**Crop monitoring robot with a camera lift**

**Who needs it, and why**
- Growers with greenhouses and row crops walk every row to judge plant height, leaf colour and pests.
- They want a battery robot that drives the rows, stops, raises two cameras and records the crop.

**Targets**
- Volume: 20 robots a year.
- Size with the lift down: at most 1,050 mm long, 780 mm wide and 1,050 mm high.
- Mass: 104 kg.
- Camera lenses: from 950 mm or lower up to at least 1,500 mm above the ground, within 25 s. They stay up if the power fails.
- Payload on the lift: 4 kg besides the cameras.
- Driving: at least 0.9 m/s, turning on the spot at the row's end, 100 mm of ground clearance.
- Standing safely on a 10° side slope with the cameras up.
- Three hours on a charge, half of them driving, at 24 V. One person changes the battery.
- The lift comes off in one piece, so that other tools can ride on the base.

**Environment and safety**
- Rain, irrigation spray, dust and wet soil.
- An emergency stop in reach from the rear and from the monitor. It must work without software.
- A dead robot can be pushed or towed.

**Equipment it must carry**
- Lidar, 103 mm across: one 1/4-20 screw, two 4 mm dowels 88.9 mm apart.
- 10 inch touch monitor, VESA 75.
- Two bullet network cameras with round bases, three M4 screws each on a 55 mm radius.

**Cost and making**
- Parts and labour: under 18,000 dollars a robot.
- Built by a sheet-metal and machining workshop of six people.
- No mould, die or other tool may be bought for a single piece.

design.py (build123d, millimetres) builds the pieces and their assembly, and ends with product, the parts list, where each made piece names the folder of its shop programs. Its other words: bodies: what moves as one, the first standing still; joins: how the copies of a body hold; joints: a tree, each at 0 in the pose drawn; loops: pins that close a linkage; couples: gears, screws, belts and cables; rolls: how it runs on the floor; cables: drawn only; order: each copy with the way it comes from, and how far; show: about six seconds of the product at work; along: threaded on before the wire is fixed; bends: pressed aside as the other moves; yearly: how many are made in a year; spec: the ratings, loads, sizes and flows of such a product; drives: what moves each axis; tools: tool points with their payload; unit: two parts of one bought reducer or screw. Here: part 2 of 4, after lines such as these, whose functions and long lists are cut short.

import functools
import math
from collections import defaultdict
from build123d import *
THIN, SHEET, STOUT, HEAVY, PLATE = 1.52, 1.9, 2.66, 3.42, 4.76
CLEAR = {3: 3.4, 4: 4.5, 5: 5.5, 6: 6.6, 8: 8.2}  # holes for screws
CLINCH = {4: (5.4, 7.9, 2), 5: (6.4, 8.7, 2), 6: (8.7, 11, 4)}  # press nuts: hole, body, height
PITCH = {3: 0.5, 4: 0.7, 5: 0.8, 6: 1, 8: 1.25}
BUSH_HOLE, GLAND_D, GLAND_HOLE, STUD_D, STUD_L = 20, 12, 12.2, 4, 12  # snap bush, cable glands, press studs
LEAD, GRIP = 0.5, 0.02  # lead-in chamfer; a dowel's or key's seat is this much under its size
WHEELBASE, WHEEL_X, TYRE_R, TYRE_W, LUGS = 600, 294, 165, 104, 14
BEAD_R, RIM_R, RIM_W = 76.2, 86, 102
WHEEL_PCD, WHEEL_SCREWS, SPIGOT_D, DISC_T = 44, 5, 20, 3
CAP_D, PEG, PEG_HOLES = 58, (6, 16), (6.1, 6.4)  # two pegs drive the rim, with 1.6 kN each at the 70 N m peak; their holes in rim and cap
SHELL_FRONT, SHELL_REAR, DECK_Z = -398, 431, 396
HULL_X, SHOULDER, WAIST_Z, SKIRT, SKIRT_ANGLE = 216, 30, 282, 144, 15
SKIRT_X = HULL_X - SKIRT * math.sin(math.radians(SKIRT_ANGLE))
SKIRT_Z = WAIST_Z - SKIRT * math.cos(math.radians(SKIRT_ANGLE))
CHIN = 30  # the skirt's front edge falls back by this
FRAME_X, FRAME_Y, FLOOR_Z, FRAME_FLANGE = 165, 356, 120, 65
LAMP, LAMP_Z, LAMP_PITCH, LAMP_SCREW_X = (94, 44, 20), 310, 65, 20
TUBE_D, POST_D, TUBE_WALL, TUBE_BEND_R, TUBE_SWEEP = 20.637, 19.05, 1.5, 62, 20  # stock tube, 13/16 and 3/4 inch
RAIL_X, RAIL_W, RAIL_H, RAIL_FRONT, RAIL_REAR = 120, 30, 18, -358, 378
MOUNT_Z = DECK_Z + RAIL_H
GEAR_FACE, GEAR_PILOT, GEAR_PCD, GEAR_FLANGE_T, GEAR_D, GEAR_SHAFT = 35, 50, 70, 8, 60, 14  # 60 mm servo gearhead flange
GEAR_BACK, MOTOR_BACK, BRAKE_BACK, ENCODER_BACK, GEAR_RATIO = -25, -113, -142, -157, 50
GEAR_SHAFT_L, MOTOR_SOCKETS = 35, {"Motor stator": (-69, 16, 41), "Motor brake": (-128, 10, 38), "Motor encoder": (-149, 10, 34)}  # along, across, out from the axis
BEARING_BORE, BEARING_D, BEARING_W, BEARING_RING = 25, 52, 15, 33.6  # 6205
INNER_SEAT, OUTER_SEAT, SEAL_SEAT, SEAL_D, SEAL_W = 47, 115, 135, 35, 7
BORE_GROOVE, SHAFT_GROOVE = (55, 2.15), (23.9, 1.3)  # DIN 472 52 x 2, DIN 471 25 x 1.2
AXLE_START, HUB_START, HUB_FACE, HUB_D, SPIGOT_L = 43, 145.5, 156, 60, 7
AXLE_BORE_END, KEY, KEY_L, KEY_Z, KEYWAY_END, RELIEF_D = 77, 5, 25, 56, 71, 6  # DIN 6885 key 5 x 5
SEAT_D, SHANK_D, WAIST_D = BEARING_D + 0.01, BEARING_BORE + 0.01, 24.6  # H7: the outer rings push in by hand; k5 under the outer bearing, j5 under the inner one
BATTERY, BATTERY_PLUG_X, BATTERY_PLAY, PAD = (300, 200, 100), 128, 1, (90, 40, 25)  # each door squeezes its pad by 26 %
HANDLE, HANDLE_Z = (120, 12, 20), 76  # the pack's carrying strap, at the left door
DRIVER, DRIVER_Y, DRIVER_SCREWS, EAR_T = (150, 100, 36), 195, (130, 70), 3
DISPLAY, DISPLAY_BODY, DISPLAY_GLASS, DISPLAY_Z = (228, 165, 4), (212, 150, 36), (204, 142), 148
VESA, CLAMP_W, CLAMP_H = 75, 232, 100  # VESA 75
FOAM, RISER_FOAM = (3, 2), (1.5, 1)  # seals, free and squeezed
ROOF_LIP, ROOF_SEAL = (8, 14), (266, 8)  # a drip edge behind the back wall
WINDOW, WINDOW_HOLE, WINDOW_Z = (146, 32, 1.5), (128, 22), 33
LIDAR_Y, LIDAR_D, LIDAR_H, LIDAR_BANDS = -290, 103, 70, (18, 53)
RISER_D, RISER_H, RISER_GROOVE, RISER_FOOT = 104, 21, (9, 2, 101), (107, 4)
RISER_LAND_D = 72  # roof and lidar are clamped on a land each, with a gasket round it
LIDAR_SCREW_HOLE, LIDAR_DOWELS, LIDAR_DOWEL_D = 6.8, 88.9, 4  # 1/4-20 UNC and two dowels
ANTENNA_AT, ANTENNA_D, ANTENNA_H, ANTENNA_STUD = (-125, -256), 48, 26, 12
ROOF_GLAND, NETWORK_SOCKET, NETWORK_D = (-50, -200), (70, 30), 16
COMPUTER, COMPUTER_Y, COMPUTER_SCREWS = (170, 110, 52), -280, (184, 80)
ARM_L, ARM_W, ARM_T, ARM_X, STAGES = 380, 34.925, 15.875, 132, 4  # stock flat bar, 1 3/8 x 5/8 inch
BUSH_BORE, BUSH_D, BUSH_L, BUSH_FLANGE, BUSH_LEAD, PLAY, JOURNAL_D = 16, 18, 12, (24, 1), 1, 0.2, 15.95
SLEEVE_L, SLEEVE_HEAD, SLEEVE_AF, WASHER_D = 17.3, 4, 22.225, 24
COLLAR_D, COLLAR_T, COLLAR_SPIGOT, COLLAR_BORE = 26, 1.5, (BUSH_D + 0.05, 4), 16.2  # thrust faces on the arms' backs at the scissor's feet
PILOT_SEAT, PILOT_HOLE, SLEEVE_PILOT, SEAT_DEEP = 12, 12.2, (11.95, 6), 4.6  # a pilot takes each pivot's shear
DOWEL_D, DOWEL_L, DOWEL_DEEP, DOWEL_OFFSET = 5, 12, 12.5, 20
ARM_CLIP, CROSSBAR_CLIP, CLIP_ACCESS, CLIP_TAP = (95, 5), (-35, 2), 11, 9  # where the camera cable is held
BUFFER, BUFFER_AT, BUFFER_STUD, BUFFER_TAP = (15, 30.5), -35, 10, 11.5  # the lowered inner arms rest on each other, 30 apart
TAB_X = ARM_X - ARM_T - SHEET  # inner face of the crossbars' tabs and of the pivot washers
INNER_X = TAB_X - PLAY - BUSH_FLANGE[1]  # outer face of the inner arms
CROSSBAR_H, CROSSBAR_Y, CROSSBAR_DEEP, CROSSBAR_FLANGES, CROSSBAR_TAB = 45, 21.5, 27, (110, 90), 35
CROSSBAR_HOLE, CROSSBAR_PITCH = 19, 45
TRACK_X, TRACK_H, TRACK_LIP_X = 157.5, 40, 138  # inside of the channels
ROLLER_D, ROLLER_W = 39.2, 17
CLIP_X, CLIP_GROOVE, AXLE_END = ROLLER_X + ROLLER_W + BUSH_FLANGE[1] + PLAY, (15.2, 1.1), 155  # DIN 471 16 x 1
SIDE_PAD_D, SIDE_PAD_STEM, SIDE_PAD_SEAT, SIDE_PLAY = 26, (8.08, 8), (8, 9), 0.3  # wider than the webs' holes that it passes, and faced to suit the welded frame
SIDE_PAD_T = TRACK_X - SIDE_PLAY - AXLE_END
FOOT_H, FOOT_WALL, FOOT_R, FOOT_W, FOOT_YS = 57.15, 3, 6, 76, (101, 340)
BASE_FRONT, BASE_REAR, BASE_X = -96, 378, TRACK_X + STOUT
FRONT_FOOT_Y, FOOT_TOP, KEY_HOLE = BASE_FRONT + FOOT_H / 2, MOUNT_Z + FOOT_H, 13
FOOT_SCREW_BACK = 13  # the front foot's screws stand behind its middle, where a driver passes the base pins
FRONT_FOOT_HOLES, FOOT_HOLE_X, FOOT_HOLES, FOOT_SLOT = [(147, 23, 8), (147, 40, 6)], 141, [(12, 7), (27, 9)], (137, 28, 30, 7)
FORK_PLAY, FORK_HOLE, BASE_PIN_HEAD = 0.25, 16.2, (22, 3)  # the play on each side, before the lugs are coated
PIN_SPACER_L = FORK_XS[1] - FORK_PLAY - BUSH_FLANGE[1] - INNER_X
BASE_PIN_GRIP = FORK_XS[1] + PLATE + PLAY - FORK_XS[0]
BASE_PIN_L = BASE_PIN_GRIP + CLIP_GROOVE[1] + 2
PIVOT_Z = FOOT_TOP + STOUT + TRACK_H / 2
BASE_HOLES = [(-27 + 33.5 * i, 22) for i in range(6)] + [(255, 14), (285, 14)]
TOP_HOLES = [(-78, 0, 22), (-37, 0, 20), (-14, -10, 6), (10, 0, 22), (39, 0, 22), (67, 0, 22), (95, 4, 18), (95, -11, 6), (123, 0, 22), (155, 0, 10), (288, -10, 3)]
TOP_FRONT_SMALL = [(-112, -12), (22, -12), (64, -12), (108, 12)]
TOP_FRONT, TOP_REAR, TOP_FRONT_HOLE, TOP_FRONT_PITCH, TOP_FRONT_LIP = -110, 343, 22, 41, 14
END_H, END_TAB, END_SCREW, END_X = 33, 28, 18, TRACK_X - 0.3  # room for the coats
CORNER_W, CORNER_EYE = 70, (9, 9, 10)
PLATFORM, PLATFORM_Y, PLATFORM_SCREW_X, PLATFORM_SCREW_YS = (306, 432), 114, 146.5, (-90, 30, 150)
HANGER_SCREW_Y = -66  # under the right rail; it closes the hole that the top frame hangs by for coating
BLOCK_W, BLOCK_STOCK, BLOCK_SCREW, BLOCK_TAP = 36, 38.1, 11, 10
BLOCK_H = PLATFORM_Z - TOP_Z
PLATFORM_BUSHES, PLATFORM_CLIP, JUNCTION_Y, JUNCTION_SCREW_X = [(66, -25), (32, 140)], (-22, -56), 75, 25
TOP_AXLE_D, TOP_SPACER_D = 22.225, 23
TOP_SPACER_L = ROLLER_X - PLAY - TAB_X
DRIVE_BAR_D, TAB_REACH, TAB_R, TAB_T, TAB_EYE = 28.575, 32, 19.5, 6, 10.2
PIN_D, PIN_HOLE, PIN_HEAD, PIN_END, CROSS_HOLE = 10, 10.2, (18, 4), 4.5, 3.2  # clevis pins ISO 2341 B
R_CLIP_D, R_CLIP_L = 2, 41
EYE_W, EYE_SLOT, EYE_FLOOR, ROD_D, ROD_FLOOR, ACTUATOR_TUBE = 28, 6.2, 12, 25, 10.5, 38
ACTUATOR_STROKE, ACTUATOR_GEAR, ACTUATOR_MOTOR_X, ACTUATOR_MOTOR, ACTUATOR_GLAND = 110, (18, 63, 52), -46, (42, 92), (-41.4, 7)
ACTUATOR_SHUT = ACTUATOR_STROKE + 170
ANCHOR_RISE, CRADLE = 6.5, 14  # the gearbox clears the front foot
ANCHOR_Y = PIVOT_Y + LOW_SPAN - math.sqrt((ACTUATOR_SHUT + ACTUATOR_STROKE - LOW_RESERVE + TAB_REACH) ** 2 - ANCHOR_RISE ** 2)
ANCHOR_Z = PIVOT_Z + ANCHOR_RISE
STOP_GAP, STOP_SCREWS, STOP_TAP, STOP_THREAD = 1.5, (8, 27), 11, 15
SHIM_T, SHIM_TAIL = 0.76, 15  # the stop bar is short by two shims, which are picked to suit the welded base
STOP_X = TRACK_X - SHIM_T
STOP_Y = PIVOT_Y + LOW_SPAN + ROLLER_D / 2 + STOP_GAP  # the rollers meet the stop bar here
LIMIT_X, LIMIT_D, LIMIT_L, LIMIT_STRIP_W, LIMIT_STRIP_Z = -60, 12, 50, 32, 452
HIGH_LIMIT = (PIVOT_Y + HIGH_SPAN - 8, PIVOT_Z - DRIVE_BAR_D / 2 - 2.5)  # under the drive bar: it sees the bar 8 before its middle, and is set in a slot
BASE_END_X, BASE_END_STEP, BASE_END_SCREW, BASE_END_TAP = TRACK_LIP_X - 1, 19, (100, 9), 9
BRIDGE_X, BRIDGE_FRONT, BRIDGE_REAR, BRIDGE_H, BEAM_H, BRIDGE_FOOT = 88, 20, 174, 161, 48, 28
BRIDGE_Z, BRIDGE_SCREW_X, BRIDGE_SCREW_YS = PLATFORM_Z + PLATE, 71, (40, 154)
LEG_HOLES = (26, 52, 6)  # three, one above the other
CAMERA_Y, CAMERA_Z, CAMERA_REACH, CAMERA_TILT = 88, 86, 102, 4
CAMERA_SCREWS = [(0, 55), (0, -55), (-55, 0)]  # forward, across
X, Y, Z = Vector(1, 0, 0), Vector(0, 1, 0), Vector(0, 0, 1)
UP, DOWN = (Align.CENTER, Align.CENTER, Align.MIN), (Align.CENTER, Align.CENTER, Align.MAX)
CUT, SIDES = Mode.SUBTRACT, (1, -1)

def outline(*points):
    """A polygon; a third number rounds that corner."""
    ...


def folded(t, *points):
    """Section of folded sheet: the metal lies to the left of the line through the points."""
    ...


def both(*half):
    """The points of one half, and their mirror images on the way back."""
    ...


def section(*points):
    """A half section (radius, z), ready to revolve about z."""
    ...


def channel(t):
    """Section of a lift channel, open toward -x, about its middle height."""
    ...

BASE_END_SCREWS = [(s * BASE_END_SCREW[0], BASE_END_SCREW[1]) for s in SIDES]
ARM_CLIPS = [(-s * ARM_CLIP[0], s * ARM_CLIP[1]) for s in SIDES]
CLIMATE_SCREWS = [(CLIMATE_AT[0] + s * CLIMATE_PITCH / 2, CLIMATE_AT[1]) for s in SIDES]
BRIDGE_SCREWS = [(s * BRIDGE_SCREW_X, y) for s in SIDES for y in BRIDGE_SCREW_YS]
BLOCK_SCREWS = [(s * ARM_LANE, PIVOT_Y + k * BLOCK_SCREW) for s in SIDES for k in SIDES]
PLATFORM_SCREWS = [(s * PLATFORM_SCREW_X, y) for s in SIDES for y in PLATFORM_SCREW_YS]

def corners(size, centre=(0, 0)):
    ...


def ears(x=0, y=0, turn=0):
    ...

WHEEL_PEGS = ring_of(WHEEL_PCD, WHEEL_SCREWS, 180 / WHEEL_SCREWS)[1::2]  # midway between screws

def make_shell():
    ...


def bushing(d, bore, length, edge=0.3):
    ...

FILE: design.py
def make_camera_window():
    with BuildPart() as window:
        with BuildSketch():
            RectangleRounded(*WINDOW[:2], 3)
        extrude(amount=WINDOW[2])
    return window.part


RISER_LAND = [(RISER_LAND_D / 2 - RISER_FOAM[1], RISER_FOAM[1]), (RISER_LAND_D / 2, 0)]
RISER_OUTSIDE = [*[(r, RISER_H + z) for r, z in RISER_LAND], (RISER_D / 2 - 1, RISER_H), (RISER_D / 2, RISER_H - 1), (RISER_D / 2, RISER_FOOT[1] + 1.5), (RISER_FOOT[0] / 2, RISER_FOOT[1])]
RISER_UNDERSIDE = [*[(r, -z) for r, z in RISER_LAND], (RISER_FOOT[0] / 2 - LEAD, 0), (RISER_FOOT[0] / 2, LEAD)]


def make_riser_gasket():
    """Soft closed-cell sponge round a land of the riser; it closes round the dowels."""
    with BuildPart() as gasket:
        with BuildSketch():
            Circle(LIDAR_D / 2 - 1)
            Circle(RISER_LAND_D / 2 + 1, mode=CUT)
            with GridLocations(LIDAR_DOWELS, 0, 2, 1):
                Circle(LIDAR_DOWEL_D / 2, mode=CUT)
        extrude(amount=RISER_FOAM[0])
    return gasket.part


def make_lidar_riser():
    with BuildPart() as riser:
        revolve(section((0, RISER_H + RISER_FOAM[1]), *RISER_OUTSIDE, *reversed(RISER_UNDERSIDE), (0, -RISER_FOAM[1])), Axis.Z)
        with BuildSketch(Plane.XY.offset(RISER_GROOVE[0])):
            Circle(RISER_D)
            Circle(RISER_GROOVE[2] / 2, mode=CUT)
        extrude(amount=RISER_GROOVE[1], mode=CUT)
        Hole(LIDAR_SCREW_HOLE / 2)
        with GridLocations(LIDAR_DOWELS, 0, 2, 1):
            Hole((LIDAR_DOWEL_D - GRIP) / 2)
    return riser.part


# ---------------------------------------------------------------- lift base
def make_front_foot():
    with BuildPart() as foot:
        with BuildSketch(Plane.YZ):
            RectangleRounded(FOOT_H, FOOT_H, FOOT_R)
            RectangleRounded(FOOT_H - 2 * FOOT_WALL, FOOT_H - 2 * FOOT_WALL, FOOT_R - FOOT_WALL, mode=CUT)
        extrude(amount=BASE_X, both=True)
        with Locations(*[(s * RAIL_X, FOOT_SCREW_BACK) for s in SIDES]):
            Hole(CLEAR[6] / 2)
            Cylinder(KEY_HOLE / 2, FOOT_H, align=UP, mode=CUT)  # screw and key pass here
        for x, z, d in FRONT_FOOT_HOLES:
            with Locations(*[Plane((s * x, -FOOT_H / 2, z - FOOT_H / 2), z_dir=-Y) for s in SIDES]):
                Hole(d / 2, FOOT_WALL)
    return foot.part


def make_lift_foot():
    with BuildPart() as foot:
        extrude(Plane.YZ * folded(SHEET, *both((-FOOT_W / 2, FOOT_H), (-FOOT_W / 2, 0))), BASE_X, both=True)
        with GridLocations(2 * RAIL_X, 0, 2, 1):
            Hole(CLEAR[6] / 2)
        with BuildSketch(Plane.XZ):  # front wall
            for z, d in FOOT_HOLES:
                with Locations((FOOT_HOLE_X, z), (-FOOT_HOLE_X, z)):
                    Circle(d / 2)
        extrude(amount=FOOT_W, mode=CUT)
        with BuildSketch(Plane.XZ):  # rear wall
            for s in SIDES:
                with Locations((s * FOOT_HOLE_X, FOOT_HOLES[0][0])):
                    Circle(FOOT_HOLES[0][1] / 2)
                with Locations((s * FOOT_SLOT[0], FOOT_SLOT[1])):
                    SlotOverall(*FOOT_SLOT[2:])
        extrude(amount=-FOOT_W, mode=CUT)
    return foot.part


def make_base_rail():
    with BuildPart() as rail:
        extrude(Plane.XZ.offset(-BASE_REAR) * channel(STOUT), BASE_REAR - BASE_FRONT - STOUT)
        with BuildSketch(Plane.YZ.offset(TRACK_X)):
            for y, d in [*BASE_HOLES, *[(STOP_Y + y, CLEAR[6]) for y in STOP_SCREWS]]:
                with Locations((y, 0)):
                    Circle(d / 2)
        extrude(amount=STOUT, mode=CUT)
    return rail.part


def make_base_corner():
    with BuildPart() as corner:
        with BuildSketch():
            RectangleRounded(CORNER_W, TRACK_H + 2 * STOUT, 2)
            with Locations(CORNER_EYE[:2]):
                Circle(CORNER_EYE[2] / 2, mode=CUT)
        extrude(amount=STOUT)
    return corner.part


def make_frame_end():
    """Closes the top frame behind the rollers. Its web's outside lies on y = 0, its tabs point to +y."""
    with BuildPart() as end:
        extrude(folded(SHEET, *both((-END_X, END_TAB), (-END_X, 0))), END_H / 2, both=True)
        with Locations(Plane((0, END_SCREW, 0), z_dir=X)):
            Hole(CLINCH[5][0] / 2)
    return end.part


def make_stop_bar():
    """Ties the base rails and stops the rollers, which meet its edge at y = 0."""
    with BuildPart() as bar:
        Box(2 * STOP_X, ARM_W, ARM_T, align=(Align.CENTER, Align.MIN, Align.CENTER))
        with Locations(*[Plane((s * STOP_X, y, 0), z_dir=X * s) for s in SIDES for y in STOP_SCREWS]):
            Hole(6 / 2, STOP_TAP)
            Hole((6 - PITCH[6]) / 2, STOP_TAP + 2.5)
        with Locations(Plane((LIMIT_X, 0, 0), z_dir=Y)):
            Hole(LIMIT_D / 2)
            Hole(LIMIT_D / 2 + 0.25, ARM_W - STOP_THREAD)
        with Locations(*[(x, y, ARM_T / 2) for x, y in BASE_END_SCREWS]):
            Hole(4 / 2, BASE_END_TAP)
            Hole((4 - PITCH[4]) / 2, BASE_END_TAP + 2)
    return bar.part


def make_base_end():
    """Closes the lift base up to the rails' tops. Its foot lies on the stop bar at z = 0, and y runs rearward from that bar's edge."""
    under = TRACK_H / 2 + STOUT - ARM_T / 2 - THIN
    with BuildPart() as end:
        extrude(Plane.YZ * folded(THIN, (1, 0), (BASE_END_STEP, 0), (BASE_END_STEP, under), (ARM_W, under)), BASE_END_X, both=True)
        with Locations(*BASE_END_SCREWS):
            Hole(CLEAR[4] / 2)
    return end.part


def make_stop_shim():
    """A fork that slides in from behind, round both screws; x runs rearward from the stop bar's edge."""
    with BuildPart() as shim:
        with BuildSketch():
            RectangleRounded(ARM_W + SHIM_TAIL, ARM_T, 2, align=(Align.MIN, Align.CENTER))
            SlotCenterToCenter(2 * STOP_SCREWS[1], CLEAR[6], mode=CUT)
        extrude(amount=SHIM_T)
    return shim.part


def make_pivot_lug():
    """About the pivot; x runs rearward, y upward."""
    low = FOOT_TOP - PIVOT_Z
    with BuildPart() as lug:
        with BuildSketch():
            add(outline((-15, low), (29, low), (19, 15, 12), (-15, 15, 12)))
            Circle(FORK_HOLE / 2, mode=CUT)
        extrude(amount=PLATE)
    return lug.part


def base_pin_profile(journal=JOURNAL_D):
    r, (head, high) = journal / 2, BASE_PIN_HEAD
    return [(r - 1, BASE_PIN_L), (r, BASE_PIN_L - 1), (r, 0), (head / 2 - 0.3, 0), (head / 2, -0.3), (head / 2, -high)]


def make_base_pin():
    """Carries a lowest inner arm between two lugs; its head bears on z = 0."""
    with BuildPart() as base_pin:
        revolve(section((0, BASE_PIN_L), *base_pin_profile(), (0, -BASE_PIN_HEAD[1])), Axis.Z)
        with BuildSketch(Plane.XY.offset(BASE_PIN_GRIP)):
            Circle(JOURNAL_D)
            Circle(CLIP_GROOVE[0] / 2, mode=CUT)
        extrude(amount=CLIP_GROOVE[1], mode=CUT)
    return base_pin.part


def make_pin_spacer():
    """Fills a base pivot's fork between the bush's flange and the outer lug."""
    return bushing(BUSH_FLANGE[0], COLLAR_BORE, PIN_SPACER_L)


def headed_profile(d, t, stem):
    """Outside of a disc on z = 0 with a stem (diameter, length) below it, from the stem's end."""
    r, deep = stem[0] / 2, stem[1]
    return [(r - 0.3, -deep), (r, 0.3 - deep), (r, 0), (d / 2, 0), (d / 2, t - LEAD), (d / 2 - LEAD, t)]


def make_thrust_collar():
    """Pressed into a bush's seat from the arm's back."""
    with BuildPart() as collar:
        revolve(section((0, -COLLAR_SPIGOT[1]), *headed_profile(COLLAR_D, COLLAR_T, COLLAR_SPIGOT), (0, COLLAR_T)), Axis.Z)
        Hole(COLLAR_BORE / 2)
    return collar.part


def make_side_pad():
    """Pressed into the end of a roller shaft; it slides on the channel's web."""
    with BuildPart() as pad:
        revolve(section((0, -SIDE_PAD_STEM[1]), *headed_profile(SIDE_PAD_D, SIDE_PAD_T, SIDE_PAD_STEM), (0, SIDE_PAD_T)), Axis.Z)
    return pad.part


def make_actuator_anchor():
    """About the actuator's rear pin; x runs rearward, y upward. It cradles the front foot and is welded on three sides."""
    face, low, top, eye = BASE_FRONT - ANCHOR_Y, MOUNT_Z - ANCHOR_Z, FOOT_TOP - 3 - ANCHOR_Z, EYE_FLOOR - 1
    back, under = face + FOOT_H + 0.4, low - CRADLE
    with BuildPart() as anchor:
        with BuildSketch():
            add(outline((face, top), (eye, top + 2, 4), (eye, 13, 9), (-15, 13, 12), (-29, top, 20), (face - 24, under, 12), (back + CRADLE, under, 10),
                        (back + CRADLE, top - 3, 6), (back, top - 3), (back, low, 4), (face, low, 4)))
            Circle(PIN_HOLE / 2, mode=CUT)
        extrude(amount=TAB_T)
    return anchor.part


LIMIT_STRIP_L = FOOT_YS[1] - FOOT_YS[0] - FOOT_W
LIMIT_STRIP_Y = sum(FOOT_YS) / 2


def make_switch_strip():
    with BuildPart() as strip:
        with BuildSketch():
            Rectangle(LIMIT_STRIP_W, LIMIT_STRIP_L)
            with Locations((0, HIGH_LIMIT[0] - LIMIT_STRIP_Y)):
                SlotOverall(LIMIT_D + 10, LIMIT_D + 0.5, rotation=90, mode=CUT)
        extrude(amount=STOUT)
    return strip.part


def roller_shaft_end(d, shoulder):
    """Half section of one end of a shaft that carries an arm and a roller."""
    r = JOURNAL_D / 2
    return [(r - LEAD, AXLE_END), (r, AXLE_END - LEAD), (r, shoulder), (d / 2 - LEAD, shoulder), (d / 2, shoulder - LEAD)]


def roller_shaft(d, shoulder):
    with BuildPart() as shaft:
        revolve(section((0, 0), (0, AXLE_END), *roller_shaft_end(d, shoulder), (d / 2, 0)), Axis.Z)
        with BuildSketch(Plane.XY.offset(CLIP_X)):
            Circle(d)
            Circle(CLIP_GROOVE[0] / 2, mode=CUT)
        extrude(amount=CLIP_GROOVE[1], mode=CUT)
        with Locations((0, 0, AXLE_END)):
            CounterSinkHole(SIDE_PAD_SEAT[0] / 2, SIDE_PAD_SEAT[0] / 2 + LEAD, SIDE_PAD_SEAT[1], 90)
        mirror(about=Plane.XY)
    return shaft.part


DRIVE_BAR_SHOULDER, TOP_AXLE_SHOULDER = [face - ARM_T - COLLAR_T - PLAY for face in (ARM_X, INNER_X)]


def make_drive_bar():
    return roller_shaft(DRIVE_BAR_D, DRIVE_BAR_SHOULDER)


def make_top_axle():
    return roller_shaft(TOP_AXLE_D, TOP_AXLE_SHOULDER)


def make_drive_tab():
    """About the drive bar; the rod's pin lies at -x. The pull keeps the two in line, and the flat nose in the rod's fork when there is none."""
    nose = -TAB_REACH - TAB_EYE
    with BuildPart() as tab:
        with BuildSketch():
            add(outline((TAB_R, -TAB_R, TAB_R - 1), (TAB_R, TAB_R, TAB_R - 1), (-12, TAB_R, 15), (nose, 13, 1), (nose, -13, 1), (-12, -TAB_R, 15)))
            Circle(DRIVE_BAR_D / 2 + 0.15, mode=CUT)
            with Locations((-TAB_REACH, 0)):
                Circle(PIN_HOLE / 2, mode=CUT)
        extrude(amount=TAB_T)
    return tab.part


def make_track_roller():
    return bushing(ROLLER_D, BUSH_D, ROLLER_W, BUSH_LEAD)


def make_axle_spacer():
    return bushing(TOP_SPACER_D, BUSH_BORE + 0.1, TOP_SPACER_L)


# ---------------------------------------------------------------- scissor
DOWEL_SEAT, DOWEL_DRILL, ARM_END = DOWEL_D - GRIP, DOWEL_D - 0.2, ARM_L / 2
ARM_HOLES = {  # along the arm: bush seats, screwed pivots, dowels
    "outer": ((), (-ARM_END, 0, ARM_END), (DOWEL_OFFSET - ARM_END, ARM_END - DOWEL_OFFSET)),
    "drive": ((-ARM_END,), (0, ARM_END), (ARM_END - DOWEL_OFFSET,)),
    "inner": ((-ARM_END, 0, ARM_END), (), ()),
}
BUFFER_SEAT = Plane((BUFFER_AT, -ARM_W / 2, ARM_T / 2), X, -Y)  # on an inner arm's upper edge


def scissor_arm(kind):
    """Lies along x about its middle pin; on an outer arm, its top is the side that faces the robot's middle."""
    bushes, pivots, dowels = ARM_HOLES[kind]
    with BuildPart() as arm:
        with BuildSketch():
            SlotCenterToCenter(ARM_L, ARM_W)
        extrude(amount=ARM_T)
        for x in bushes:
            with Locations((x, 0)):
                Hole(BUSH_D / 2)
            chamfer(arm.edges(Select.LAST).filter_by(GeomType.CIRCLE), BUSH_LEAD)
        for x in pivots:
            with Locations((x, 0, ARM_T)):
                CounterBoreHole(CLEAR[8] / 2, PILOT_SEAT / 2, SEAT_DEEP)
            chamfer(arm.edges(Select.LAST).filter_by(GeomType.CIRCLE).sort_by(Axis.Z)[-1], 0.3)
        for x in dowels:  # blind, from within
            with Locations((x, 0, ARM_T)):
                CounterSinkHole(DOWEL_SEAT / 2, DOWEL_SEAT / 2 + 0.3, DOWEL_DEEP - 1, 90)
                Hole(DOWEL_DRILL / 2, DOWEL_DEEP)
        if kind == "inner":
            with Locations(*[(x, y, ARM_T) for x, y in ARM_CLIPS]):  # for cable clips
                Hole(4 / 2, CLIP_TAP)
                Hole((4 - PITCH[4]) / 2, CLIP_TAP + 2)
            with Locations(BUFFER_SEAT):
                Hole(4 / 2, BUFFER_TAP)
                Hole((4 - PITCH[4]) / 2, BUFFER_TAP + 2)
    return arm.part


def make_outer_arm():
    return scissor_arm("outer")


def make_drive_arm():
    return scissor_arm("drive")


def make_inner_arm():
    return scissor_arm("inner")


def make_crossbar():
    """About its pivots; y runs out along the outer arms. The inner arms swing past the short flange."""
    half, lip = ARM_X - ARM_T, CROSSBAR_Y - CROSSBAR_DEEP
    with BuildPart() as bar:
        extrude(folded(SHEET, *both((half, -CROSSBAR_TAB), (half, CROSSBAR_Y))), CROSSBAR_TAB / 2, both=True)
        fillet(bar.edges().filter_by(Axis.X).group_by(Axis.Y)[0], 10)
        extrude(Plane.YZ * folded(SHEET, (CROSSBAR_Y, 0), (CROSSBAR_Y, CROSSBAR_H / 2), (lip, CROSSBAR_H / 2)), CROSSBAR_FLANGES[0], both=True)
        extrude(Plane.YZ * folded(SHEET, (lip, -CROSSBAR_H / 2), (CROSSBAR_Y, -CROSSBAR_H / 2), (CROSSBAR_Y, 0)), CROSSBAR_FLANGES[1], both=True)
        with BuildSketch(Plane.XZ.offset(-CROSSBAR_Y)):
            with GridLocations(CROSSBAR_PITCH, 0, 5, 1):
                Circle(CROSSBAR_HOLE / 2)
        extrude(amount=SHEET, mode=CUT)
        with BuildSketch(Plane.YZ):
            Circle(PILOT_HOLE / 2)
            with Locations((-DOWEL_OFFSET, 0)):
                Circle(DOWEL_D / 2 + 0.15)
        extrude(amount=half, both=True, mode=CUT)
        for s, d in zip(SIDES, (STUD_D, CLIP_ACCESS)):  # a cable clip's stud, and the way to its nut
            with Locations(Plane((*CROSSBAR_CLIP, s * CROSSBAR_H / 2), z_dir=Z * s)):
                Hole(d / 2, SHEET)
    return bar.part

def sleeve_profile(journal=JOURNAL_D):
    r, deep = SLEEVE_PILOT[0] / 2, SLEEVE_PILOT[1]
    return [(r - 0.3, -deep), (r, 0.3 - deep), (r, 0), (journal / 2 - 0.3, 0), (journal / 2, 0.3), (journal / 2, SLEEVE_L)]


def make_pivot_sleeve():
    """Its shoulder is clamped on z = 0, with the pilot in the arm below; a bush turns between there and its head."""
    with BuildPart() as sleeve:
        revolve(section((0, -SLEEVE_PILOT[1]), *sleeve_profile(), (0, SLEEVE_L)), Axis.Z)
        with BuildSketch(Plane.XY.offset(SLEEVE_L)):
            RegularPolygon(SLEEVE_AF / 2, 6, major_radius=False)
        extrude(amount=SLEEVE_HEAD)
        Hole(8 / 2)
        Cylinder(CLEAR[8] / 2, SLEEVE_PILOT[1], align=DOWN, mode=CUT)  # the screw pulls on the journal, not on the pilot
    return sleeve.part


def make_pivot_washer():
    with BuildPart() as washer:
        Cylinder(WASHER_D / 2, SHEET, align=UP)
        Hole(PILOT_HOLE / 2)
    return washer.part


# ---------------------------------------------------------------- top frame and bridge
def make_top_rail():
    with BuildPart() as rail:
        extrude(Plane.XZ.offset(-TOP_REAR) * channel(SHEET), TOP_REAR - TOP_FRONT - SHEET)
        with BuildSketch(Plane.YZ.offset(TRACK_X)):
            for y, z, d in [*TOP_HOLES, (TOP_REAR - END_SCREW, 0, CLEAR[5])]:
                with Locations((y, z)):
                    Circle(d / 2)
        extrude(amount=SHEET, mode=CUT)
        with Locations(*[(PLATFORM_SCREW_X, y) for y in (*PLATFORM_SCREW_YS, HANGER_SCREW_Y)]):
            Hole(CLINCH[4][0] / 2)
    return rail.part


def make_top_front():
    """Its outside lies on y = 0."""
    high, half = TRACK_H / 2 + SHEET, TRACK_LIP_X - 3
    with BuildPart() as front:
        with BuildSketch(Plane.XZ):
            RectangleRounded(2 * (TRACK_X + SHEET), 2 * high, 2 * SHEET)
            with Locations((0, high), (0, -high)):
                Rectangle(2 * TRACK_LIP_X, 4 * SHEET + 3, mode=CUT)  # leaves a relief beside each lip
        extrude(amount=-SHEET)
        extrude(Plane.YZ * folded(SHEET, (TOP_FRONT_LIP, high), (0, high), (0, -high), (TOP_FRONT_LIP, -high)), half, both=True)
        with BuildSketch(Plane.XZ):
            with GridLocations(TOP_FRONT_PITCH, 0, 5, 1):
                Circle(TOP_FRONT_HOLE / 2)
            with Locations(*TOP_FRONT_SMALL):
                Circle(2)
        extrude(amount=-SHEET, mode=CUT)
    return front.part


def make_platform():
    with BuildPart() as plate:
        with BuildSketch():
            with Locations((0, PLATFORM_Y)):
                RectangleRounded(*PLATFORM, 4)
            with Locations((0, 255)):
                with GridLocations(84, 0, 3, 1):
                    RectangleRounded(68, 110, 8, mode=CUT)
            with Locations((112, 70), (-112, 70)):
                RectangleRounded(30, 170, 8, mode=CUT)
            with Locations(*PLATFORM_SCREWS, (JUNCTION_SCREW_X, JUNCTION_Y), (-JUNCTION_SCREW_X, JUNCTION_Y)):
                Circle(CLEAR[4] / 2, mode=CUT)
            with Locations(*BLOCK_SCREWS):
                Circle(CLEAR[5] / 2, mode=CUT)
            with Locations(*BRIDGE_SCREWS):
                Circle(CLINCH[5][0] / 2, mode=CUT)
            with Locations(*PLATFORM_BUSHES):
                Circle(BUSH_HOLE / 2, mode=CUT)
            with Locations(PLATFORM_CLIP):
                Circle(STUD_D / 2, mode=CUT)
        extrude(amount=PLATE)
    return plate.part


def make_pivot_block():
    """About its pivot; its face at +y hangs under the platform."""
    with BuildPart() as block:
        extrude(outline(*both((BLOCK_W / 2, BLOCK_H - BLOCK_STOCK), (BLOCK_W / 2, BLOCK_H))), ARM_T)
        Hole(BUSH_D / 2)
        chamfer(block.edges().filter_by(GeomType.CIRCLE), BUSH_LEAD)
        with Locations(*[Plane((s * BLOCK_SCREW, BLOCK_H, ARM_T / 2), z_dir=Y) for s in SIDES]):
            Hole(5 / 2, BLOCK_TAP)
            Hole((5 - PITCH[5]) / 2, BLOCK_TAP + 2)
    return block.part


def make_bridge_leg(side):
    with BuildPart() as leg:
        extrude(Plane.XZ.offset(-BRIDGE_REAR) * folded(STOUT, (BRIDGE_X - BRIDGE_FOOT, 0), (BRIDGE_X, 0), (BRIDGE_X, BRIDGE_H)), BRIDGE_REAR - BRIDGE_FRONT)
        with BuildSketch(Plane.YZ.offset(BRIDGE_X)):
            with Locations(*[(CAMERA_Y - forward, CAMERA_Z + across) for forward, across in CAMERA_SCREWS]):
                Circle(CLINCH[4][0] / 2)
            with Locations((CAMERA_Y + 19, CAMERA_Z - 2)):
                SlotOverall(24, 9, rotation=90)
            with Locations(LEG_HOLES[:2]):
                with GridLocations(0, LEG_HOLES[2], 1, 3):
                    Circle(1.5)
        extrude(amount=-STOUT, mode=CUT)
        with Locations(*[(BRIDGE_SCREW_X, y) for y in BRIDGE_SCREW_YS]):
            Hole(CLEAR[5] / 2, STOUT)
        if side < 0:
            mirror(about=Plane.YZ, mode=Mode.REPLACE)
    return leg.part


def make_left_bridge_leg():
    return make_bridge_leg(1)


def make_right_bridge_leg():
    return make_bridge_leg(-1)


def make_bridge_beam():
    half = (BRIDGE_REAR - BRIDGE_FRONT) / 2
    with BuildPart() as beam:
        extrude(Plane.YZ * folded(THIN, *both((-half, BEAM_H - THIN), (-half, 0))), BRIDGE_X - STOUT, both=True)
        with Locations((0, half - 20)):
            Hole(2.5, THIN)  # drain
        with Locations(*[Plane((x, half, z - BRIDGE_H + BEAM_H), z_dir=Y) for x, z in CLIMATE_SCREWS]):
            Hole(CLINCH[4][0] / 2, THIN)
    return beam.part


def make_bridge_lid():
    with BuildPart() as lid:
        Box(2 * (BRIDGE_X - STOUT), BRIDGE_REAR - BRIDGE_FRONT, THIN, align=UP)
    return lid.part


# ---------------------------------------------------------------- bought: fasteners and small parts
def turned(*points):
    with BuildPart() as piece:
        revolve(section(*points), Axis.Z)
    return piece.part


def ring(d, bore, low, high):
    return turned((bore / 2, low), (d / 2, low), (d / 2, high), (bore / 2, high))


CAP_HEADS = {4: (7, 4, 3), 5: (8.5, 5, 4), 6: (10, 6, 5), 6.35: (9.5, 6.35, 4.76), 8: (13, 8, 6)}  # head, height, socket
BUTTON_HEADS = {3: (5.7, 1.65, 2), 4: (7.6, 2.2, 2.5), 5: (9.5, 2.75, 3), 6: (10.5, 3.3, 4), 8: (14, 4.4, 5)}


def make_screw(d, length, button):
    head, high, socket = (BUTTON_HEADS if button else CAP_HEADS)[d]
    crown = [(head / 2, 0.15 * high), (0.45 * head, 0.42 * high), (0.34 * head, 0.76 * high), (0.6 * socket, high)] if button else [(head / 2, 0.9 * high), (0.45 * head, high)]
    with BuildPart() as screw:
        revolve(section((0, -length), (0.4 * d, -length), (d / 2, 0.1 * d - length), (d / 2, 0), (head / 2, 0), *crown, (0, high)), Axis.Z)
        with BuildSketch(Plane.XY.offset(high)):
            RegularPolygon(socket / 2, 6, major_radius=False)
        extrude(amount=-0.55 * high, mode=CUT)
    return screw.part


def make_press_nut(d):
    hole, body, high = CLINCH[d]
    return turned((d / 2, -0.9), (hole / 2, -0.9), (hole / 2, 0), (body / 2, 0), (body / 2, high), (d / 2, high))


def make_nut(d, flats, high):
    with BuildPart() as nut:
        with BuildSketch():
            RegularPolygon(flats / 2, 6, major_radius=False)
            Circle(d / 2, mode=CUT)
        extrude(amount=high)
    return nut.part


def make_lock_nut():
    with BuildPart() as nut:
        add(make_nut(4, 7, 3.2))
        add(turned((2, 3.2), (3.3, 3.2), (3.3, 5, 0.5), (2, 5)))
    return nut.part


def make_stud():
    return turned((0, 0), (STUD_D / 2, 0), (STUD_D / 2, STUD_L - 0.4), (0.4 * STUD_D, STUD_L), (0, STUD_L))


def make_clevis_pin(length):
    with BuildPart() as clevis:
        r, (head, high) = PIN_D / 2, PIN_HEAD
        revolve(section((0, -length), (r - 1, -length), (r, 2 - length), (r, 0), (head / 2, 0), (head / 2, high - 1), (head / 2 - 1, high), (0, high)), Axis.Z)
        with Locations(Plane((0, 0, PIN_END - length), z_dir=Y)):
            Hole(CROSS_HOLE / 2)
    return clevis.part


def make_r_clip():
    """DIN 11024, on a pin that runs along z; the straight leg lies on x."""
    grip, loop, bend, y = (PIN_D + R_CLIP_D) / 2 + 0.05, 2.4 * R_CLIP_D, 2 * R_CLIP_D, 3.2 * R_CLIP_D
    x = math.sqrt((grip + bend) ** 2 - y ** 2)
    back = -x - math.sqrt((bend + loop) ** 2 - (y - loop) ** 2)
    f, g, tip = loop / (loop + bend), grip / (grip + bend), R_CLIP_L + back - loop - R_CLIP_D / 2
    with BuildPart() as clip:
        with BuildLine() as wire:
            Line((tip, 0), (back, 0))
            a = TangentArc((back, 0), (back + f * (-x - back), loop + f * (y - loop)), tangent=(-1, 0))
            b = TangentArc(a @ 1, (-g * x, g * y), tangent=a % 1)
            c = TangentArc(b @ 1, (g * x, g * y), tangent=b % 1)
            TangentArc(c @ 1, (x + 0.77 * bend, y - 0.64 * bend), tangent=c % 1)  # the lip
        with BuildSketch(Plane((tip, 0, 0), z_dir=(-1, 0, 0))):
            Circle(R_CLIP_D / 2)
        sweep(path=wire.line)
        chamfer(clip.faces().filter_by(Plane.YZ).sort_by(Axis.X)[-1].edges(), 0.2 * R_CLIP_D)
    return clip.part


def make_dowel(d, length):
    return turned((0, 0), (0.4 * d, 0), (d / 2, 0.1 * d), (d / 2, length - 0.1 * d), (0.4 * d, length), (0, length))


def make_slot_nut():
    with BuildPart() as nut:
        extrude(Plane.YZ * outline(*both((4.35, -6.4), (6.75, -4), (6.75, 0), (3.9, 0), (3.9, 1.2))), 11, both=True)
        Hole(6 / 2)
    return nut.part


def make_bush():
    low, (flange, t) = BUSH_FLANGE[1] - BUSH_L, BUSH_FLANGE
    return turned((BUSH_BORE / 2, low), (BUSH_D / 2 - 0.2, low), (BUSH_D / 2, low + 0.6), (BUSH_D / 2, 0), (flange / 2, 0), (flange / 2, t), (BUSH_BORE / 2, t, 0.9 * t))


def make_shaft_circlip(groove, t, lug, back, gap):
    """DIN 471, sprung into its groove."""
    inner, wide = groove / 2, 0.9 * lug
    with BuildPart() as clip:
        with BuildSketch():
            with Locations((0, 0.2 * back)):
                Circle(inner + 0.8 * back)
            with Locations((0, -0.6 * inner)):
                Rectangle(gap + 2 * wide, inner + lug, align=(Align.CENTER, Align.MAX))
            Circle(inner + lug, mode=Mode.INTERSECT)
            Circle(inner, mode=CUT)
            Rectangle(gap, inner + 2 * lug, align=(Align.CENTER, Align.MAX), mode=CUT)
        extrude(amount=t)
    return clip.part


def make_bore_circlip():
    """DIN 472 52 x 2, sprung into its groove."""
    outer = BORE_GROOVE[0] / 2
    with BuildPart() as clip:
        with BuildSketch():
            Circle(outer + 4)
            with Locations((0, -0.9)):
                Circle(outer - 3.8, mode=CUT)
            with Locations((0, -outer)):
                Rectangle(19, 13.4)
            Circle(outer, mode=Mode.INTERSECT)
            Rectangle(7.6, 2 * outer, align=(Align.CENTER, Align.MAX), mode=CUT)
        extrude(amount=2)
    return clip.part


def make_shaft_seal():
    r, room = SEAL_D / 2, (SEAT_D + GRIP - SEAL_D) / 2
    case = [(0.93, 0), (1, 0.1), (1, 0.9), (0.93, 1), (0.76, 1), (0.72, 0.95), (0.72, 0.28)]
    lip = [(0.3, 0.28), (0.25, 0.42), (0.3, 0.56), (0.3, 0.76), (0.36, 0.8), (0.36, 0.88), (0.3, 0.95), (0.23, 0.95), (0, 0.72), (0.205, 0.28)]
    dust_lip = [(0.21, 0.18), (0, 0.1), (0, 0.04), (0.22, 0)]
    return turned(*[(r + a * room, b * SEAL_W) for a, b in case], *[(r + a * SEAL_W, b * SEAL_W) for a, b in lip + dust_lip])


def make_bearing_outer_ring():
    return turned((BEARING_RING / 2 + 0.05, 0.5), (22, 0.5), (22, 0), (BEARING_D / 2 - 0.6, 0), (BEARING_D / 2, 0.6), (BEARING_D / 2, BEARING_W - 0.6), (BEARING_D / 2 - 0.6, BEARING_W), (22, BEARING_W), (22, BEARING_W - 0.5), (BEARING_RING / 2 + 0.05, BEARING_W - 0.5))


def make_key(width=KEY):
    with BuildPart() as key:
        with BuildSketch(Plane.YZ.offset(GEAR_SHAFT / 2 - 3)):
            with Locations((0, KEY_Z)):
                SlotOverall(KEY_L, width, rotation=90)
        extrude(amount=KEY)
    return key.part


def make_cable_gland():
    """Body, seal and dome nut; the sealing ring lies on z = 0."""
    with BuildPart() as gland:
        revolve(section((3.5, -7), (GLAND_D / 2, -7), (GLAND_D / 2, 0), (7.2, 0), (7.2, 21, 3), (3.5, 21)), Axis.Z)
        for low, high in ((1, 4), (6, 7.5)):
            with Locations((0, 0, low)):
                add(make_nut(GLAND_D, 15, high))
    return gland.part


def make_snap_bush():
    r = BUSH_HOLE / 2
    return turned((r - 1.5, 1.5), (r + 2, 1.5, 0.8), (r + 2, 0), (r - 0.05, 0), (r - 0.05, -PLATE), (r + 0.4, -PLATE), (r - 0.6, -PLATE - 3), (r - 1.5, -PLATE - 3))


def make_tube_plug():
    bore = TUBE_D / 2 - TUBE_WALL
    ribs = [p for z in (-10, -7, -4) for p in ((bore - 1, z), (bore + 0.2, z + 0.6), (bore + 0.2, z + 1), (bore - 1, z + 1))]
    return turned((0, 1.5), (bore - 2.2, 1.5), (bore - 2.2, -11), (bore - 1, -11), *ribs, (bore - 1, 0), (TUBE_D / 2, 0), (TUBE_D / 2, 3, 2), (0, 3))


CABLE_D, CABLE_BEND, SPARE_TURN, CLIP_REACH, CLIP_R, CLIP_T = 6, 48, 42, 12, 4.8, 1.6
LANE_X = TAB_X - SLEEVE_L - SLEEVE_HEAD - CLIP_R  # the cable passes the sleeves' heads here


def make_cable_clip(screw, wide):
    """Cushioned P-clip, closed on its cable: the screw stands on z, the cable runs along x."""
    with BuildPart() as clip:
        with BuildSketch(Plane.YZ):
            with Locations((CLIP_REACH, CLIP_R)):
                Circle(CLIP_R)
            with Locations((-wide / 2, 0)):
                Rectangle(CLIP_REACH + wide / 2, CLIP_T, align=(Align.MIN, Align.MIN))
            with Locations((CLIP_REACH, CLIP_R)):
                Circle(CABLE_D / 2, mode=CUT)
        extrude(amount=wide / 2, both=True)
        Hole(screw / 2 + 0.2)
    return clip.part


def make_rest_buffer():
    r, high = BUFFER[0] / 2, BUFFER[1]
    return turned((0, -BUFFER_STUD), (1.6, -BUFFER_STUD), (2, 0.4 - BUFFER_STUD), (2, 0), (r, 0), (r, high, 1), (0, high))


def make_roof_seal():
    with BuildPart() as seal:
        Box(*ROOF_SEAL, FOAM[0], align=DOWN)
    return seal.part


def make_edge_trim():
    lip, grip = 1.3, 6
    fat = both((SKIRT_X + lip, SKIRT_Z + 1), (HULL_X + lip, WAIST_Z), (HULL_X + lip, DECK_Z - SHOULDER + 0.4 * lip), (HULL_X - SHOULDER + 0.4 * lip, DECK_Z + lip))
    edge = [(SHELL_FRONT, DECK_Z + 5), (SHELL_FRONT, WAIST_Z - 3), (SHELL_FRONT + CHIN, SKIRT_Z)]
    with BuildPart() as trim:
        extrude(Plane.XZ.offset(-SHELL_FRONT - CHIN - 10) * folded(SHEET + 2 * lip, *fat), CHIN + 20)
        extrude(Plane.YZ * outline(*[(y - 2, z) for y, z in edge], *[(y + grip, z) for y, z in reversed(edge)]), HULL_X + 5, both=True, mode=Mode.INTERSECT)
        add(make_shell(), mode=CUT)
    return trim.part


# ---------------------------------------------------------------- bought: wheel and gearmotor
def make_tyre():
    half, bead = TYRE_W / 2, RIM_W / 2 - 7
    mirrored = lambda *points: [*points, *[(p[0], -p[1], *p[2:]) for p in reversed(points)]]
    with BuildPart() as tread:  # what the lugs fill
        revolve(section(*mirrored((TYRE_R, 10), (TYRE_R - 3, 30), (TYRE_R - 10, half - 4), (TYRE_R - 15, half), (TYRE_R - 31, half), (TYRE_R - 31, half - 8), (TYRE_R - 16, half - 20), (TYRE_R - 12, 12))), Axis.Z)
    with BuildPart() as lug:
        extrude(Plane.YZ.offset(TYRE_R - 45) * outline((38, -2), (22, -8), (4, 12, 40), (-17, 34, 40), (-38, 42), (-38, half + 2), (-10, half + 2), (-6, 44), (9, 33, 30), (28, 12, 30)), 50)
        add(tread.part, mode=Mode.INTERSECT)
    outside = [(TYRE_R - 8, 18, 70), (TYRE_R - 18, half - 9), (TYRE_R - 26, half - 4), (TYRE_R - 34, half - 3), (TYRE_R - 34, half - 1), (TYRE_R - 37, half - 1), (108, half + 3, 40), (RIM_R + 1, bead + 4), (RIM_R - 2, bead)]
    inside = [(BEAD_R, bead), (BEAD_R, bead - 8), (RIM_R + 3, bead - 4), (112, half - 4, 30), (TYRE_R - 27, half - 12, 12), (TYRE_R - 17, 16)]
    with BuildPart() as tyre:
        revolve(section(*mirrored(*outside, *inside)), Axis.Z)
        for half_pitch, one in ((0, lug.part), (0.5, lug.part.mirror(Plane.XY))):  # the two rows are staggered
            add([one.rotate(Axis.Z, 360 * (i + half_pitch) / LUGS).mirror(Plane.XY) for i in range(LUGS)])
    return tyre.part


def make_rim():
    seat, face = RIM_W / 2 - 7, FRAME_X + HUB_FACE - WHEEL_X
    outside = [(RIM_R, seat + 7), (RIM_R, seat + 3), (RIM_R - 2.2, seat), (BEAD_R, seat), (BEAD_R, seat - 10), (BEAD_R - 5, seat - 15)]
    inside = [(RIM_R - 3, seat + 7), (RIM_R - 5, seat + 2.5), (BEAD_R - 2.5, seat + 2.5, 3), (BEAD_R - 2.5, seat - 9), (BEAD_R - 7.5, seat - 14)]
    disc = [(BEAD_R - 7.5, 17), (58, face - 4, 15), (36, face + DISC_T, 20), (SPIGOT_D / 2 + 0.05, face + DISC_T), (SPIGOT_D / 2 + 0.05, face), (36, face, 20), (57, face - 7, 15), (BEAD_R - 7.5, 13)]
    back = lambda points: [(p[0], -p[1], *p[2:]) for p in points]
    with BuildPart() as rim:
        revolve(section(*reversed(outside), *inside, *disc, *reversed(back(inside)), *back(outside)), Axis.Z)
        with PolarLocations(WHEEL_PCD / 2, WHEEL_SCREWS):
            Hole(CLEAR[6] / 2)
        with Locations(*WHEEL_PEGS):
            Hole(PEG_HOLES[0] / 2)
        with PolarLocations(45, 8, 22.5):
            Hole(2)
    return rim.part


def make_gearhead():
    with BuildPart() as head:
        revolve(section((4.05, GEAR_BACK), (GEAR_D / 2, GEAR_BACK), (GEAR_D / 2, GEAR_FACE - GEAR_FLANGE_T), (39.5, GEAR_FACE - GEAR_FLANGE_T), (39.5, GEAR_FACE), (GEAR_PILOT / 2 - 0.02, GEAR_FACE), (GEAR_PILOT / 2 - 0.02, GEAR_FACE + 3), (8.55, GEAR_FACE + 3), (8.55, 20), (24, 20), (24, GEAR_BACK + 6), (4.05, GEAR_BACK + 6)), Axis.Z)
        Box(GEAR_D + 2, GEAR_D + 2, 4 * GEAR_FACE, mode=Mode.INTERSECT)
        with PolarLocations(GEAR_PCD / 2, 4, 45):
            Hole(CLEAR[5] / 2)
    return head.part


def make_gearhead_output():
    r, end = GEAR_SHAFT / 2 - 0.01, GEAR_FACE + GEAR_SHAFT_L
    with BuildPart() as output:  # planet carrier and shaft
        revolve(section((0, 0), (5.5, 0), (5.5, GEAR_BACK + 6.2), (23, GEAR_BACK + 6.2), (23, 19.8), (8.5, 19.8), (8.5, GEAR_FACE + 4), (r, GEAR_FACE + 4), (r, end - LEAD), (r - LEAD, end), (0, end)), Axis.Z)
        add(make_key(KEY - GRIP), mode=CUT)
    return output.part


def motor_socket(piece, root):
    """A keyed socket that stands out along +y."""
    along, d, out = MOTOR_SOCKETS[piece]
    with BuildPart() as socket:
        with BuildSketch(Plane((0, root, along), z_dir=Y)):
            Circle(d / 2)
        extrude(amount=out - root)
        chamfer(socket.edges().group_by(Axis.Y)[-1], LEAD)
    return socket.part


def make_motor_stator():
    r = GEAR_D / 2
    with BuildPart() as stator:
        revolve(section((4.05, MOTOR_BACK), (r, MOTOR_BACK), (r, GEAR_BACK), (4.05, GEAR_BACK), (4.05, GEAR_BACK - 10), (26, GEAR_BACK - 10), (26, GEAR_BACK - 18), (16, GEAR_BACK - 18), (16, MOTOR_BACK + 18), (26, MOTOR_BACK + 18), (26, MOTOR_BACK + 10), (4.05, MOTOR_BACK + 10)), Axis.Z)
        add(motor_socket("Motor stator", r - 3))
    return stator.part


def make_motor_rotor():
    """Encoder magnet, brake disc, magnets and sun wheel on one shaft."""
    steps = [(4, BRAKE_BACK - 6), (4, MOTOR_BACK - 5.2), (20, MOTOR_BACK - 5.2), (20, MOTOR_BACK - 0.2), (4, MOTOR_BACK - 0.2), (4, MOTOR_BACK + 18), (15.5, MOTOR_BACK + 18), (15.5, GEAR_BACK - 18), (4, GEAR_BACK - 18), (4, GEAR_BACK + 6.2), (5, GEAR_BACK + 6.2), (5, -1)]
    return turned((0, BRAKE_BACK - 6), *steps, (0, -1))


def make_motor_brake():
    with BuildPart() as brake:
        revolve(section((5, BRAKE_BACK), (28, BRAKE_BACK), (28, MOTOR_BACK), (22, MOTOR_BACK), (22, MOTOR_BACK - 5.4), (5, MOTOR_BACK - 5.4)), Axis.Z)
        add(motor_socket("Motor brake", 26))
    return brake.part


def make_motor_encoder():
    with BuildPart() as encoder:
        revolve(section((0, ENCODER_BACK), (24, ENCODER_BACK, 2), (24, BRAKE_BACK), (7, BRAKE_BACK), (7, BRAKE_BACK - 7), (0, BRAKE_BACK - 7)), Axis.Z)
        add(motor_socket("Motor encoder", 22))
    return encoder.part


# ---------------------------------------------------------------- bought: actuator; its rear pin lies on x, the rod points to +y
def make_actuator_housing():
    start, end, thick = ACTUATOR_GEAR
    mouth = ACTUATOR_SHUT - (ROD_D + PIN_HOLE) / 2 - 4
    with BuildPart() as housing:
        with BuildSketch(Plane.XZ.offset(-start)):
            with Locations((ACTUATOR_MOTOR_X / 2, 0)):
                SlotCenterToCenter(-ACTUATOR_MOTOR_X, thick)
        extrude(amount=start - end)
        tube = [(ROD_D / 2 + 0.15, end), (ACTUATOR_TUBE / 2, end), (ACTUATOR_TUBE / 2, mouth - 14), (ACTUATOR_TUBE / 2 + 1.5, mouth - 14), (ACTUATOR_TUBE / 2 + 1.5, mouth), (ROD_D / 2 + 0.15, mouth)]
        revolve(outline(*tube), Axis.Y)  # with the wiper's cap
        with BuildSketch(Plane.YZ):
            add(outline((start, -EYE_W / 2), (start, EYE_W / 2), (-EYE_W / 2, EYE_W / 2, 13), (-EYE_W / 2, -EYE_W / 2, 13)))
            Circle(PIN_HOLE / 2, mode=CUT)
        extrude(amount=EYE_W / 2, both=True)
        with Locations((0, EYE_FLOOR, 0)):
            Box(EYE_SLOT, EYE_W, 2 * EYE_W, align=(Align.CENTER, Align.MAX, Align.CENTER), mode=CUT)
        with Locations(Plane((*ACTUATOR_GLAND, 0), z_dir=Y)):
            Cylinder(5, 12, align=UP)
    return housing.part


def make_actuator_motor():
    with BuildPart() as motor:
        with BuildSketch(Plane.XZ.offset(-ACTUATOR_GEAR[1])):
            with Locations((ACTUATOR_MOTOR_X, 0)):
                Circle(ACTUATOR_MOTOR[0] / 2)
        extrude(amount=-ACTUATOR_MOTOR[1])
        fillet(motor.edges().group_by(Axis.Y)[-1], 3)
    return motor.part


def make_actuator_rod():
    """About its pin."""
    r, tail = ROD_D / 2, ACTUATOR_GEAR[1] + 1 - ACTUATOR_SHUT
    with BuildPart() as rod:
        revolve(outline((0, tail), (r, tail), (r, r - 2), (r - 2, r), (0, r)), Axis.Y)
        with Locations(Plane((0, 0, 0), z_dir=X)):
            Hole(PIN_HOLE / 2)
        with Locations((0, -ROD_FLOOR, 0)):
            Box(EYE_SLOT, ROD_D, 2 * ROD_D, align=(Align.CENTER, Align.MIN, Align.CENTER), mode=CUT)
    return rod.part


def make_limit_switch():
    """M12 inductive switch; its face lies on z = 0."""
    return turned((0, 0), (LIMIT_D / 2 - 1, 0), (LIMIT_D / 2, -1), (LIMIT_D / 2, 4 - LIMIT_L), (4, 4 - LIMIT_L), (4, -LIMIT_L), (0, -LIMIT_L))


# ---------------------------------------------------------------- bought: electrics
def cased(size, tapped=(), d=4):
    """A plain case on z = 0, with tapped holes in that face."""
    with BuildPart() as case:
        with BuildSketch():
            RectangleRounded(*size[:2], 3)
        extrude(amount=size[2])
        with Locations(*tapped):
            Hole(d / 2, 8)
    return case.part


def eared(size, screws, blocks, fins=0):
    """A case with a foot for M4 screws; blocks are its terminals on top: x, y, length, width, height."""
    with BuildPart() as case:
        with BuildSketch():
            RectangleRounded(max(size[0], 2 * max(abs(x) for x, y in screws) + 11), max(size[1], 2 * max(y for x, y in screws) + 11), 3)
            with Locations(*screws):
                Circle(CLEAR[4] / 2, mode=CUT)
        extrude(amount=EAR_T)
        with BuildSketch():
            RectangleRounded(*size[:2], 2)
        extrude(amount=size[2])
        if fins:
            with Locations((0, 0, size[2])):
                with GridLocations(size[0] / (fins + 1), 0, fins, 1):
                    Box(size[0] / (fins + 1) - 3, size[1], 16, mode=CUT)
        for x, y, *block in blocks:
            with Locations((x, y, size[2])):
                Box(*block, align=UP)
    return case.part


def make_battery():
    with BuildPart() as battery:
        with BuildSketch():
            RectangleRounded(*BATTERY[:2], 6)
        extrude(amount=BATTERY[2])
        with Locations((BATTERY_PLUG_X, 0, BATTERY[2])):
            Box(36, 48, 16, align=UP)  # two-pole plug
        with BuildSketch(Plane.XY.offset(HANDLE_Z)):
            with Locations((BATTERY[0] / 2, 0)):
                RectangleRounded(2 * HANDLE[1], HANDLE[0], HANDLE[1] - 1)
                RectangleRounded(2 * HANDLE[1] - 4, HANDLE[0] - 4, HANDLE[1] - 3, mode=CUT)
        extrude(amount=HANDLE[2])
    return battery.part


def make_motor_driver():
    with BuildPart() as driver:
        add(cased(DRIVER, corners(DRIVER_SCREWS)))
        for x, y, *block in [(50, 30, 40, 22), (-50, 30, 40, 22), (35, -30, 26, 16), (-35, -30, 26, 16), (0, -30, 40, 16), (0, 0, 28, 12)]:  # motors, supply, CAN, STO and brake feed, brake release
            with Locations((x, y, DRIVER[2])):
                Box(*block, 10, align=UP)
    return driver.part


def make_main_fuse():
    return eared((26, 56, 22), ears(), [(0, s * 18, 14, 12, 6) for s in SIDES])


def make_branch_fuses():
    return eared((30, 56, 22), ears(), [(s * 9, k * 18, 9, 12, 6) for s in SIDES for k in (-1, 0, 1)])


def make_converter():
    return eared((70, 56, 30), ears(), [(s * 24, 0, 12, 24, 6) for s in SIDES])


def make_contactor():
    return eared((40, 44, 54), ears(), [(0, s * 12, 12, 12, 8) for s in SIDES])


def make_distribution_block():
    return eared((36, 56, 30), ears(), [(s * 9, 0, 12, 48, 6) for s in SIDES])


def make_computer():
    return eared(COMPUTER, corners(COMPUTER_SCREWS), [], fins=15)


def make_lamp_housing():
    wide, high, deep = LAMP
    with BuildPart() as housing:
        extrude(outline(*both((wide / 2 - 8, -high / 2, 3), (wide / 2, 8 - high / 2, 3), (wide / 2, high / 2 - 11, 4), (wide / 2 - 10, high / 2, 4))), deep)
        fillet(housing.edges().group_by(Axis.Z)[-1], 2)
        with BuildSketch(Plane.XY.offset(deep)):  # sunk field round the lenses
            SlotCenterToCenter(LAMP_PITCH, 22)
        extrude(amount=-0.5, mode=CUT)
        with Locations((0, 0, deep)):
            with GridLocations(LAMP_PITCH, 0, 2, 1):
                Hole(8.5, 3)
            with Locations((-9, 0)):
                Hole(3.5, 1.3)
            with Locations((18, -13)):
                Hole(1.2, 1.3)
        with GridLocations(2 * LAMP_SCREW_X, 0, 2, 1):
            Hole(4 / 2, 8)
    return housing.part


def panel_unit(collar, high, d, deep):
    """The body of a switch or socket for one round hole; the panel's front lies on z = 0."""
    return turned((0, -deep), (d / 2 - 1, -deep), (d / 2, 1 - deep), (d / 2, 0), (collar / 2, 0), (collar / 2, high, min(1.2, high / 2)), (0, high))


def make_network_socket():
    with BuildPart() as socket:
        add(panel_unit(20, 4, NETWORK_D, 15))
        with Locations((0, 0, 4)):
            Hole(12 / 2, 9)
    return socket.part


PLUG_BEND, PLUG_ARM = 21.5, 29


def make_network_plug():
    """Angled M12 plug, screwed into its socket; the cable leaves along +y."""
    with BuildPart() as angled:
        revolve(section((0, -4.5), (6, -4.5), (6, 4), (10, 4), (10, 11), (9.5, 11), (9.5, PLUG_BEND + 9.5, 3), (0, PLUG_BEND + 9.5)), Axis.Z)
        with Locations(Plane((0, 0, PLUG_BEND), z_dir=Y)):
            Cylinder(8, PLUG_ARM, align=UP)
    return angled.part


def make_stop_head():
    return turned((0, 11), (9, 11), (9, 20), (20, 20, 1.5), (20, 39, 9.5), (0, 39))


def make_release_switch():
    """With its key drawn."""
    with BuildPart() as switch:
        add(panel_unit(30, 9, 22, 45))
        with Locations((0, 0, 9)):
            Box(2, 8, 8, align=DOWN, mode=CUT)
    return switch.part


def isolator_stem():
    with BuildPart() as stem:
        Box(12, 12, 3, align=UP)
        Box(8, 8, 8, align=UP)
    return stem.part


def make_isolator():
    with BuildPart() as isolator:
        add(panel_unit(48, 8, 22, 45))
        add(isolator_stem(), mode=CUT)
    return isolator.part


def make_isolator_knob():
    with BuildPart() as knob:
        with BuildSketch(Plane.XY.offset(8)):
            SlotOverall(44, 12, rotation=90)
        extrude(amount=18)
        add(isolator_stem())
    return knob.part


def make_display():
    with BuildPart() as display:
        with BuildSketch():
            RectangleRounded(*DISPLAY[:2], 4)
        extrude(amount=DISPLAY[2])
        chamfer(display.edges().group_by(Axis.Z)[-1], 1)
        with BuildSketch():
            RectangleRounded(*DISPLAY_BODY[:2], 3)
        extrude(amount=-DISPLAY_BODY[2])
        with Locations((0, 0, DISPLAY[2])):
            Box(DISPLAY_GLASS[0] + 3, DISPLAY_GLASS[1] + 3, 2 * (DISPLAY[2] + 1), mode=CUT)
        with Locations(*[(x, y, -DISPLAY_BODY[2]) for x, y in corners((VESA, VESA))]):
            Hole(4 / 2, 8)
    return display.part


def make_display_seal():
    with BuildPart() as seal:
        with Locations((0, 0, -1)):
            Box(DISPLAY_GLASS[0] + 3, DISPLAY_GLASS[1] + 3, 3, align=UP)
        Box(*DISPLAY_GLASS, 2, align=UP, mode=CUT)
        Box(DISPLAY_GLASS[0] - 8, DISPLAY_GLASS[1] - 8, 4, mode=CUT)
    return seal.part


def make_display_gasket():
    """Stuck behind the bezel."""
    with BuildPart() as gasket:
        with BuildSketch():
            RectangleRounded(DISPLAY[0] - 1, DISPLAY[1] - 1, 3.5)
            RectangleRounded(*DISPLAY_BODY[:2], 3, mode=CUT)
        extrude(amount=-FOAM[0])
    return gasket.part


def make_display_glass():
    with BuildPart() as glass:
        Box(*DISPLAY_GLASS, 2, align=UP)
    return glass.part


def make_lidar_base():
    with BuildPart() as base:
        revolve(section((0, 0), (LIDAR_D / 2, 0, 1), (LIDAR_D / 2, LIDAR_BANDS[0]), (5, LIDAR_BANDS[0]), (5, LIDAR_BANDS[1]), (0, LIDAR_BANDS[1])), Axis.Z)
        Hole(6.35 / 2, 9)
        with GridLocations(LIDAR_DOWELS, 0, 2, 1):
            Hole(LIDAR_DOWEL_D / 2 + 0.03, 6)
    return base.part


def make_lidar_cap():
    return turned((0, LIDAR_BANDS[1]), (LIDAR_D / 2, LIDAR_BANDS[1]), (LIDAR_D / 2, LIDAR_H - 3, 2), (20, LIDAR_H), (0, LIDAR_H))


def make_lidar_rotor():
    with BuildPart() as rotor:
        add(ring(LIDAR_D - 12, 10.1, LIDAR_BANDS[0] + 0.2, LIDAR_BANDS[1] - 0.2))
        with Locations(*[Plane((s * 14, -LIDAR_D / 2, sum(LIDAR_BANDS) / 2), z_dir=Y) for s in SIDES]):
            Hole(11, 14)  # sending and receiving lens
    return rotor.part


def make_antenna():
    r, stud = ANTENNA_D / 2, ANTENNA_STUD / 2
    return turned((0, -14), (stud, -14), (stud, 0), (r - 1, 0), (r - 1, 9), (r - 5, 9), (r - 5, 13), (r, 13), (r, ANTENNA_H - 4, 3), (r - 8, ANTENNA_H), (0, ANTENNA_H))
